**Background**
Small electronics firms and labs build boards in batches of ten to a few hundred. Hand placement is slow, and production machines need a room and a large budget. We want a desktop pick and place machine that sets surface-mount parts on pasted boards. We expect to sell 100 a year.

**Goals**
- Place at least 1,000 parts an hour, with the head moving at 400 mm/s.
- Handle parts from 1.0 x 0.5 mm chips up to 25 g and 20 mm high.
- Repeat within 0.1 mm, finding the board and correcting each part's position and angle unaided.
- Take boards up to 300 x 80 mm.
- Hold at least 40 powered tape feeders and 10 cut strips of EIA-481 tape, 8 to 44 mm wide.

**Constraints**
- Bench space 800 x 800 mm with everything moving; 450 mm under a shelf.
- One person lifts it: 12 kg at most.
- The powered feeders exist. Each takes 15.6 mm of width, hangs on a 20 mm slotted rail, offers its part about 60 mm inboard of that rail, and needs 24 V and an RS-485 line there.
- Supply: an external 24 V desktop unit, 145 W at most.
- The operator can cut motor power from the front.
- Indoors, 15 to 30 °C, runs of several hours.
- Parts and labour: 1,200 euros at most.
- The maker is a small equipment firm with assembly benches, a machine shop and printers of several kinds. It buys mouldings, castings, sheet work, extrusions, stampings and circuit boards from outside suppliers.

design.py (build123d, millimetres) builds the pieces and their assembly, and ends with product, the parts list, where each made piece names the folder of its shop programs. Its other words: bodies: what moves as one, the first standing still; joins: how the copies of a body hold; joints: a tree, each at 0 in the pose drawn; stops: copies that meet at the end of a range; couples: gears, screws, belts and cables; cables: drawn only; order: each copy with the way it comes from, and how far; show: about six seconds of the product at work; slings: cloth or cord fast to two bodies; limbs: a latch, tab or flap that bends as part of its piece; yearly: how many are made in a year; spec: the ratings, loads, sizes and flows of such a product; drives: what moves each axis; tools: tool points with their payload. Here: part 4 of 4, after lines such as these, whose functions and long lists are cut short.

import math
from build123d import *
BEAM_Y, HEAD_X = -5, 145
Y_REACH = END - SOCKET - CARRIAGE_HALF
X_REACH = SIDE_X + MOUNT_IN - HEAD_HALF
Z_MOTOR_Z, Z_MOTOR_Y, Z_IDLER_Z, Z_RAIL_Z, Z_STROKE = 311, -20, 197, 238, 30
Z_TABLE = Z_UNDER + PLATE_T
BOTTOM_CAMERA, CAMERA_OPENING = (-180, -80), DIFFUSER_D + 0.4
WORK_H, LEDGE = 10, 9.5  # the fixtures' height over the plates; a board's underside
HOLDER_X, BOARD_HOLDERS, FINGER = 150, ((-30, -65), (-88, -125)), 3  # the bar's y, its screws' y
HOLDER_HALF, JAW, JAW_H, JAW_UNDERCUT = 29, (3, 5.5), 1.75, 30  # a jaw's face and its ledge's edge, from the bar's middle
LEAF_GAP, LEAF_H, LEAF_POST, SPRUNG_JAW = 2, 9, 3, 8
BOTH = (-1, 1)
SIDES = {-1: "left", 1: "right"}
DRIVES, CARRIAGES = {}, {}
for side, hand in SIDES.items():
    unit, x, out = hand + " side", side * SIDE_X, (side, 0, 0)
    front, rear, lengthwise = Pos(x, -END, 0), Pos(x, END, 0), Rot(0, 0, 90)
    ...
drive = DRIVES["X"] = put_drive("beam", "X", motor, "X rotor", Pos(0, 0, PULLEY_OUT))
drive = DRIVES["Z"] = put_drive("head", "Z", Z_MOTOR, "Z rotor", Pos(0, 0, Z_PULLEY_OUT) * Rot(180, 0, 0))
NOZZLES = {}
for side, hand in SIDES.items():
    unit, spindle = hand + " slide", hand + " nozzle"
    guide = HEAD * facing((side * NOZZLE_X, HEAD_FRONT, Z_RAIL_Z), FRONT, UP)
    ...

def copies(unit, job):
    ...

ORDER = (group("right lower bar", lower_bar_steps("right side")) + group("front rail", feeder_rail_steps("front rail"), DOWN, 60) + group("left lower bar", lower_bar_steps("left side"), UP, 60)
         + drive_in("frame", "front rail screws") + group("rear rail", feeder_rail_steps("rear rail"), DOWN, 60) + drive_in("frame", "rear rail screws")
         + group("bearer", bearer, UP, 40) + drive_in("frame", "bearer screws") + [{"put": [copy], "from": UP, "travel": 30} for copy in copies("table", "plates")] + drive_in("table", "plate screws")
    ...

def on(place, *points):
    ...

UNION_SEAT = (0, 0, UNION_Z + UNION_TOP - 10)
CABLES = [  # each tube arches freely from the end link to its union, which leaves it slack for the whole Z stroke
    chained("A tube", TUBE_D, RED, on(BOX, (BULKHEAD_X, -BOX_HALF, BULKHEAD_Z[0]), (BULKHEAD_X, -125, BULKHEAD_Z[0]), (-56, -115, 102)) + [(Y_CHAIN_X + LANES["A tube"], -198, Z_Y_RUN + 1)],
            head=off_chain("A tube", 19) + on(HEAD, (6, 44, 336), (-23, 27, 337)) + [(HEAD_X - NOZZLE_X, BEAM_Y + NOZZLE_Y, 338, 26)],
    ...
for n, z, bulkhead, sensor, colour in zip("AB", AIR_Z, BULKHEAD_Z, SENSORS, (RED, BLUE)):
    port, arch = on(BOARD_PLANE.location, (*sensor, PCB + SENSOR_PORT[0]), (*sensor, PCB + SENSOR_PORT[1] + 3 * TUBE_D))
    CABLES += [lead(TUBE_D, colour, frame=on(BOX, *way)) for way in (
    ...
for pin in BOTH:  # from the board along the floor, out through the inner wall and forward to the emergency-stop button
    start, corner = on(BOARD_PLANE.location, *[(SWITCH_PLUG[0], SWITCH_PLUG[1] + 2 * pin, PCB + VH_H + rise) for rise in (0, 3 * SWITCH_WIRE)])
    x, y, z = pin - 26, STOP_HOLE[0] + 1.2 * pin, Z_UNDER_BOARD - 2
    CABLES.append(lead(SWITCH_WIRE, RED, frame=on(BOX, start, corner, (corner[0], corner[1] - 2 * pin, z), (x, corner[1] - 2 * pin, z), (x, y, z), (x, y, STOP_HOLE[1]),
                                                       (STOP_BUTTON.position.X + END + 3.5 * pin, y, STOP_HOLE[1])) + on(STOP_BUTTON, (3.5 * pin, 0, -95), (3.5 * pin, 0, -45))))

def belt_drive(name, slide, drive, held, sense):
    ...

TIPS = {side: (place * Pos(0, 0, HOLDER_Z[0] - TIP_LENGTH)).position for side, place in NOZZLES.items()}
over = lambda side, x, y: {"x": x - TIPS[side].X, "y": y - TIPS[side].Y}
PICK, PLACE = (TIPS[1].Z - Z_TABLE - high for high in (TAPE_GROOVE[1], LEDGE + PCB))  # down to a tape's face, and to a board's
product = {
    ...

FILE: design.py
    "stops": [
        {"joint": "y", "at": -Y_REACH - BEAM_Y, "between": [CARRIAGES[-1], "Left front leg-1"]}, {"joint": "y", "at": Y_REACH - BEAM_Y, "between": [CARRIAGES[-1], "Rear leg-1"]},
        {"joint": "x", "at": -X_REACH - HEAD_X, "between": ["Head back-1", "X motor mount-1"]}, {"joint": "x", "at": X_REACH - HEAD_X, "between": ["Head back-1", "X idler mount-1"]},
        {"joint": "z", "at": -Z_STROKE, "between": ["Z block-2", "Head front-1"]}, {"joint": "z", "at": Z_STROKE, "between": ["Z block-1", "Head front-1"]}],
    # The slides are clamped to their belts, 40 mm to a turn; the two nozzle slides hang on opposite strands of one belt, so one rises as the other falls.
    "couples": [
        *[couple for side, hand in SIDES.items() for couple in belt_drive(hand + " Y", "y", DRIVES[hand], DRIVES[hand]["end"], side)],
        *belt_drive("X", "x", DRIVES["X"], DRIVES["X"]["end"], -1), *belt_drive("Z", "z", DRIVES["Z"], "Left cradle-1", 1),
        {"follows": "z right", "drive": "z", "ratio": -1, "between": ["Right cradle-1", "Left cradle-1"], "belt": "Z belt-1"}],
    "limbs": [{"name": f"{hand} board spring", "of": "Board holder-2", "box": [[min(xs), 0, -1], [max(xs), 2 * JAW[1], 2 * WORK_H]], "at": (HOLDER_X + xs[0], BOARD_HOLDERS[1][0] + 2, Z_TABLE),
               "axis": (0, 0, -side), "range": [0, 4]} for side, hand in SIDES.items() for xs in [(side * (LEAF_POST + 0.5), side * (HOLDER_HALF + 1))]],
    "slings": [["Y drag chain-1", "frame", "gantry"], ["X drag chain-1", "gantry", "head"]],
    # Peak is the holding torque at the pulleys' pitch radius, at full current; rated is what is left of it at speed, at the 70% of that current which the printed mounts bear for hours.
    # For Y both are taken at 50%, the most that its drivers allow, so that the open gantry pushes less.
    "drives": [
        {"joint": "y", "by": ["Y motor-1", "Y motor shaft-1"], "rated": 28, "peak": 35, "speed": 400},
        {"joint": "y", "by": ["Y motor-2", "Y motor shaft-2"], "rated": 28, "peak": 35, "speed": 400},
        {"joint": "x", "by": ["X motor-1", "X motor shaft-1"], "rated": 30, "peak": 50, "speed": 400},
        {"joint": "z", "by": ["Z motor-1", "Z motor shaft-1"], "rated": 28, "peak": 43, "speed": 150},
        {"joint": "a", "by": ["Nozzle motor-1", "Nozzle motor shaft-1"], "rated": 0.035, "peak": 0.05, "speed": 720},
        {"joint": "b", "by": ["Nozzle motor-2", "Nozzle motor shaft-2"], "rated": 0.035, "peak": 0.05, "speed": 720}],
    # The tip is chosen for the part. At 0.6 bar the widest (bore 4) holds 0.75 N, three times the payload; the two in use hold 0.05 N, and the finest takes 0402 chips.
    "tools": [{"on": copies(hand + " slide", "tip")[0], "at": tuple(TIPS[side]), "payload_kg": 0.025} for side, hand in SIDES.items()],
    # Rails: 24 V 6 A from the desktop supply's jack, through a 6.3 A fuse; VM, 24 V 4 A, from there through the emergency-stop button; 5 V 1 A and 3.3 V 0.3 A from the main board's regulators.
    # On VM, each with a TMC2226 (2 A) and a four-core lead: X, Z, A and B motors through the drag chains, left and right Y motors through the clips. There are no brakes or encoders.
    # The drivers are off until the controller pulls their common enable line low, and resistors limit them to 70% of each motor's rated current until it sets more for a move.
    # The Y drivers' sense resistors never allow more than 50%. The controller senses VM: once it has been cut, the drivers stay off until the operator homes the machine again.
    # On 5 V: the Z home switch (15 mA, three-core lead through the drag chains). Z homes on it first, toward level; X and Y then home by stall detection, and finely on the datum board.
    # On 24 V, each with a low-side MOSFET and a pair of wires: two pumps (0.2 A), two valves (0.1 A), top and bottom light (21 mA).
    # On 24 V with RS-485: front and rear feeder slots (0.6 A each behind a resettable 0.75 A fuse, four-core lead). On 3.3 V and I2C: two vacuum sensors on the main board, each on a tube from its tee.
    # On 5 V from the computer: both cameras (0.2 A), each with a USB lead from its socket in the box.
    "cables": CABLES,
    "order": ORDER,
    "show": [
        {"move": over(-1, -59, 60), "seconds": 0.8}, {"move": {"z": -PICK}, "seconds": 0.25}, {"move": {"z": 0}, "seconds": 0.2},
        {"move": over(1, 23, 30), "seconds": 0.3}, {"move": {"z": PICK}, "seconds": 0.25}, {"move": {"z": 0}, "seconds": 0.2},
        {"move": {**over(-1, *BOTTOM_CAMERA), "a": 180}, "seconds": 0.8}, {"light": True, "seconds": 0.2}, {"move": {**over(1, *BOTTOM_CAMERA), "b": -180}, "seconds": 0.4},
        {"move": {**over(-1, 130, -50), "a": -90, "b": 90}, "seconds": 1.2}, {"move": {"z": -PLACE}, "seconds": 0.25}, {"move": {"z": 0}, "seconds": 0.2},
        {"move": over(1, 160, -70), "seconds": 0.3}, {"move": {"z": PLACE}, "seconds": 0.25}, {"move": {"z": 0}, "seconds": 0.2},
        {"move": {"x": 0, "y": 0, "a": 0, "b": 0}, "seconds": 0.4}],
    "spec": {"grams": 10000, "volts": 24, "watts": 145,
             "flows": [{"of": "air", "bar": 0.6, "in": tuple(TIPS[side] + (0, 0, 1)), "out": on(NOZZLES[side], UNION_SEAT)[0], "bore": 0.6} for side in BOTH]},
}
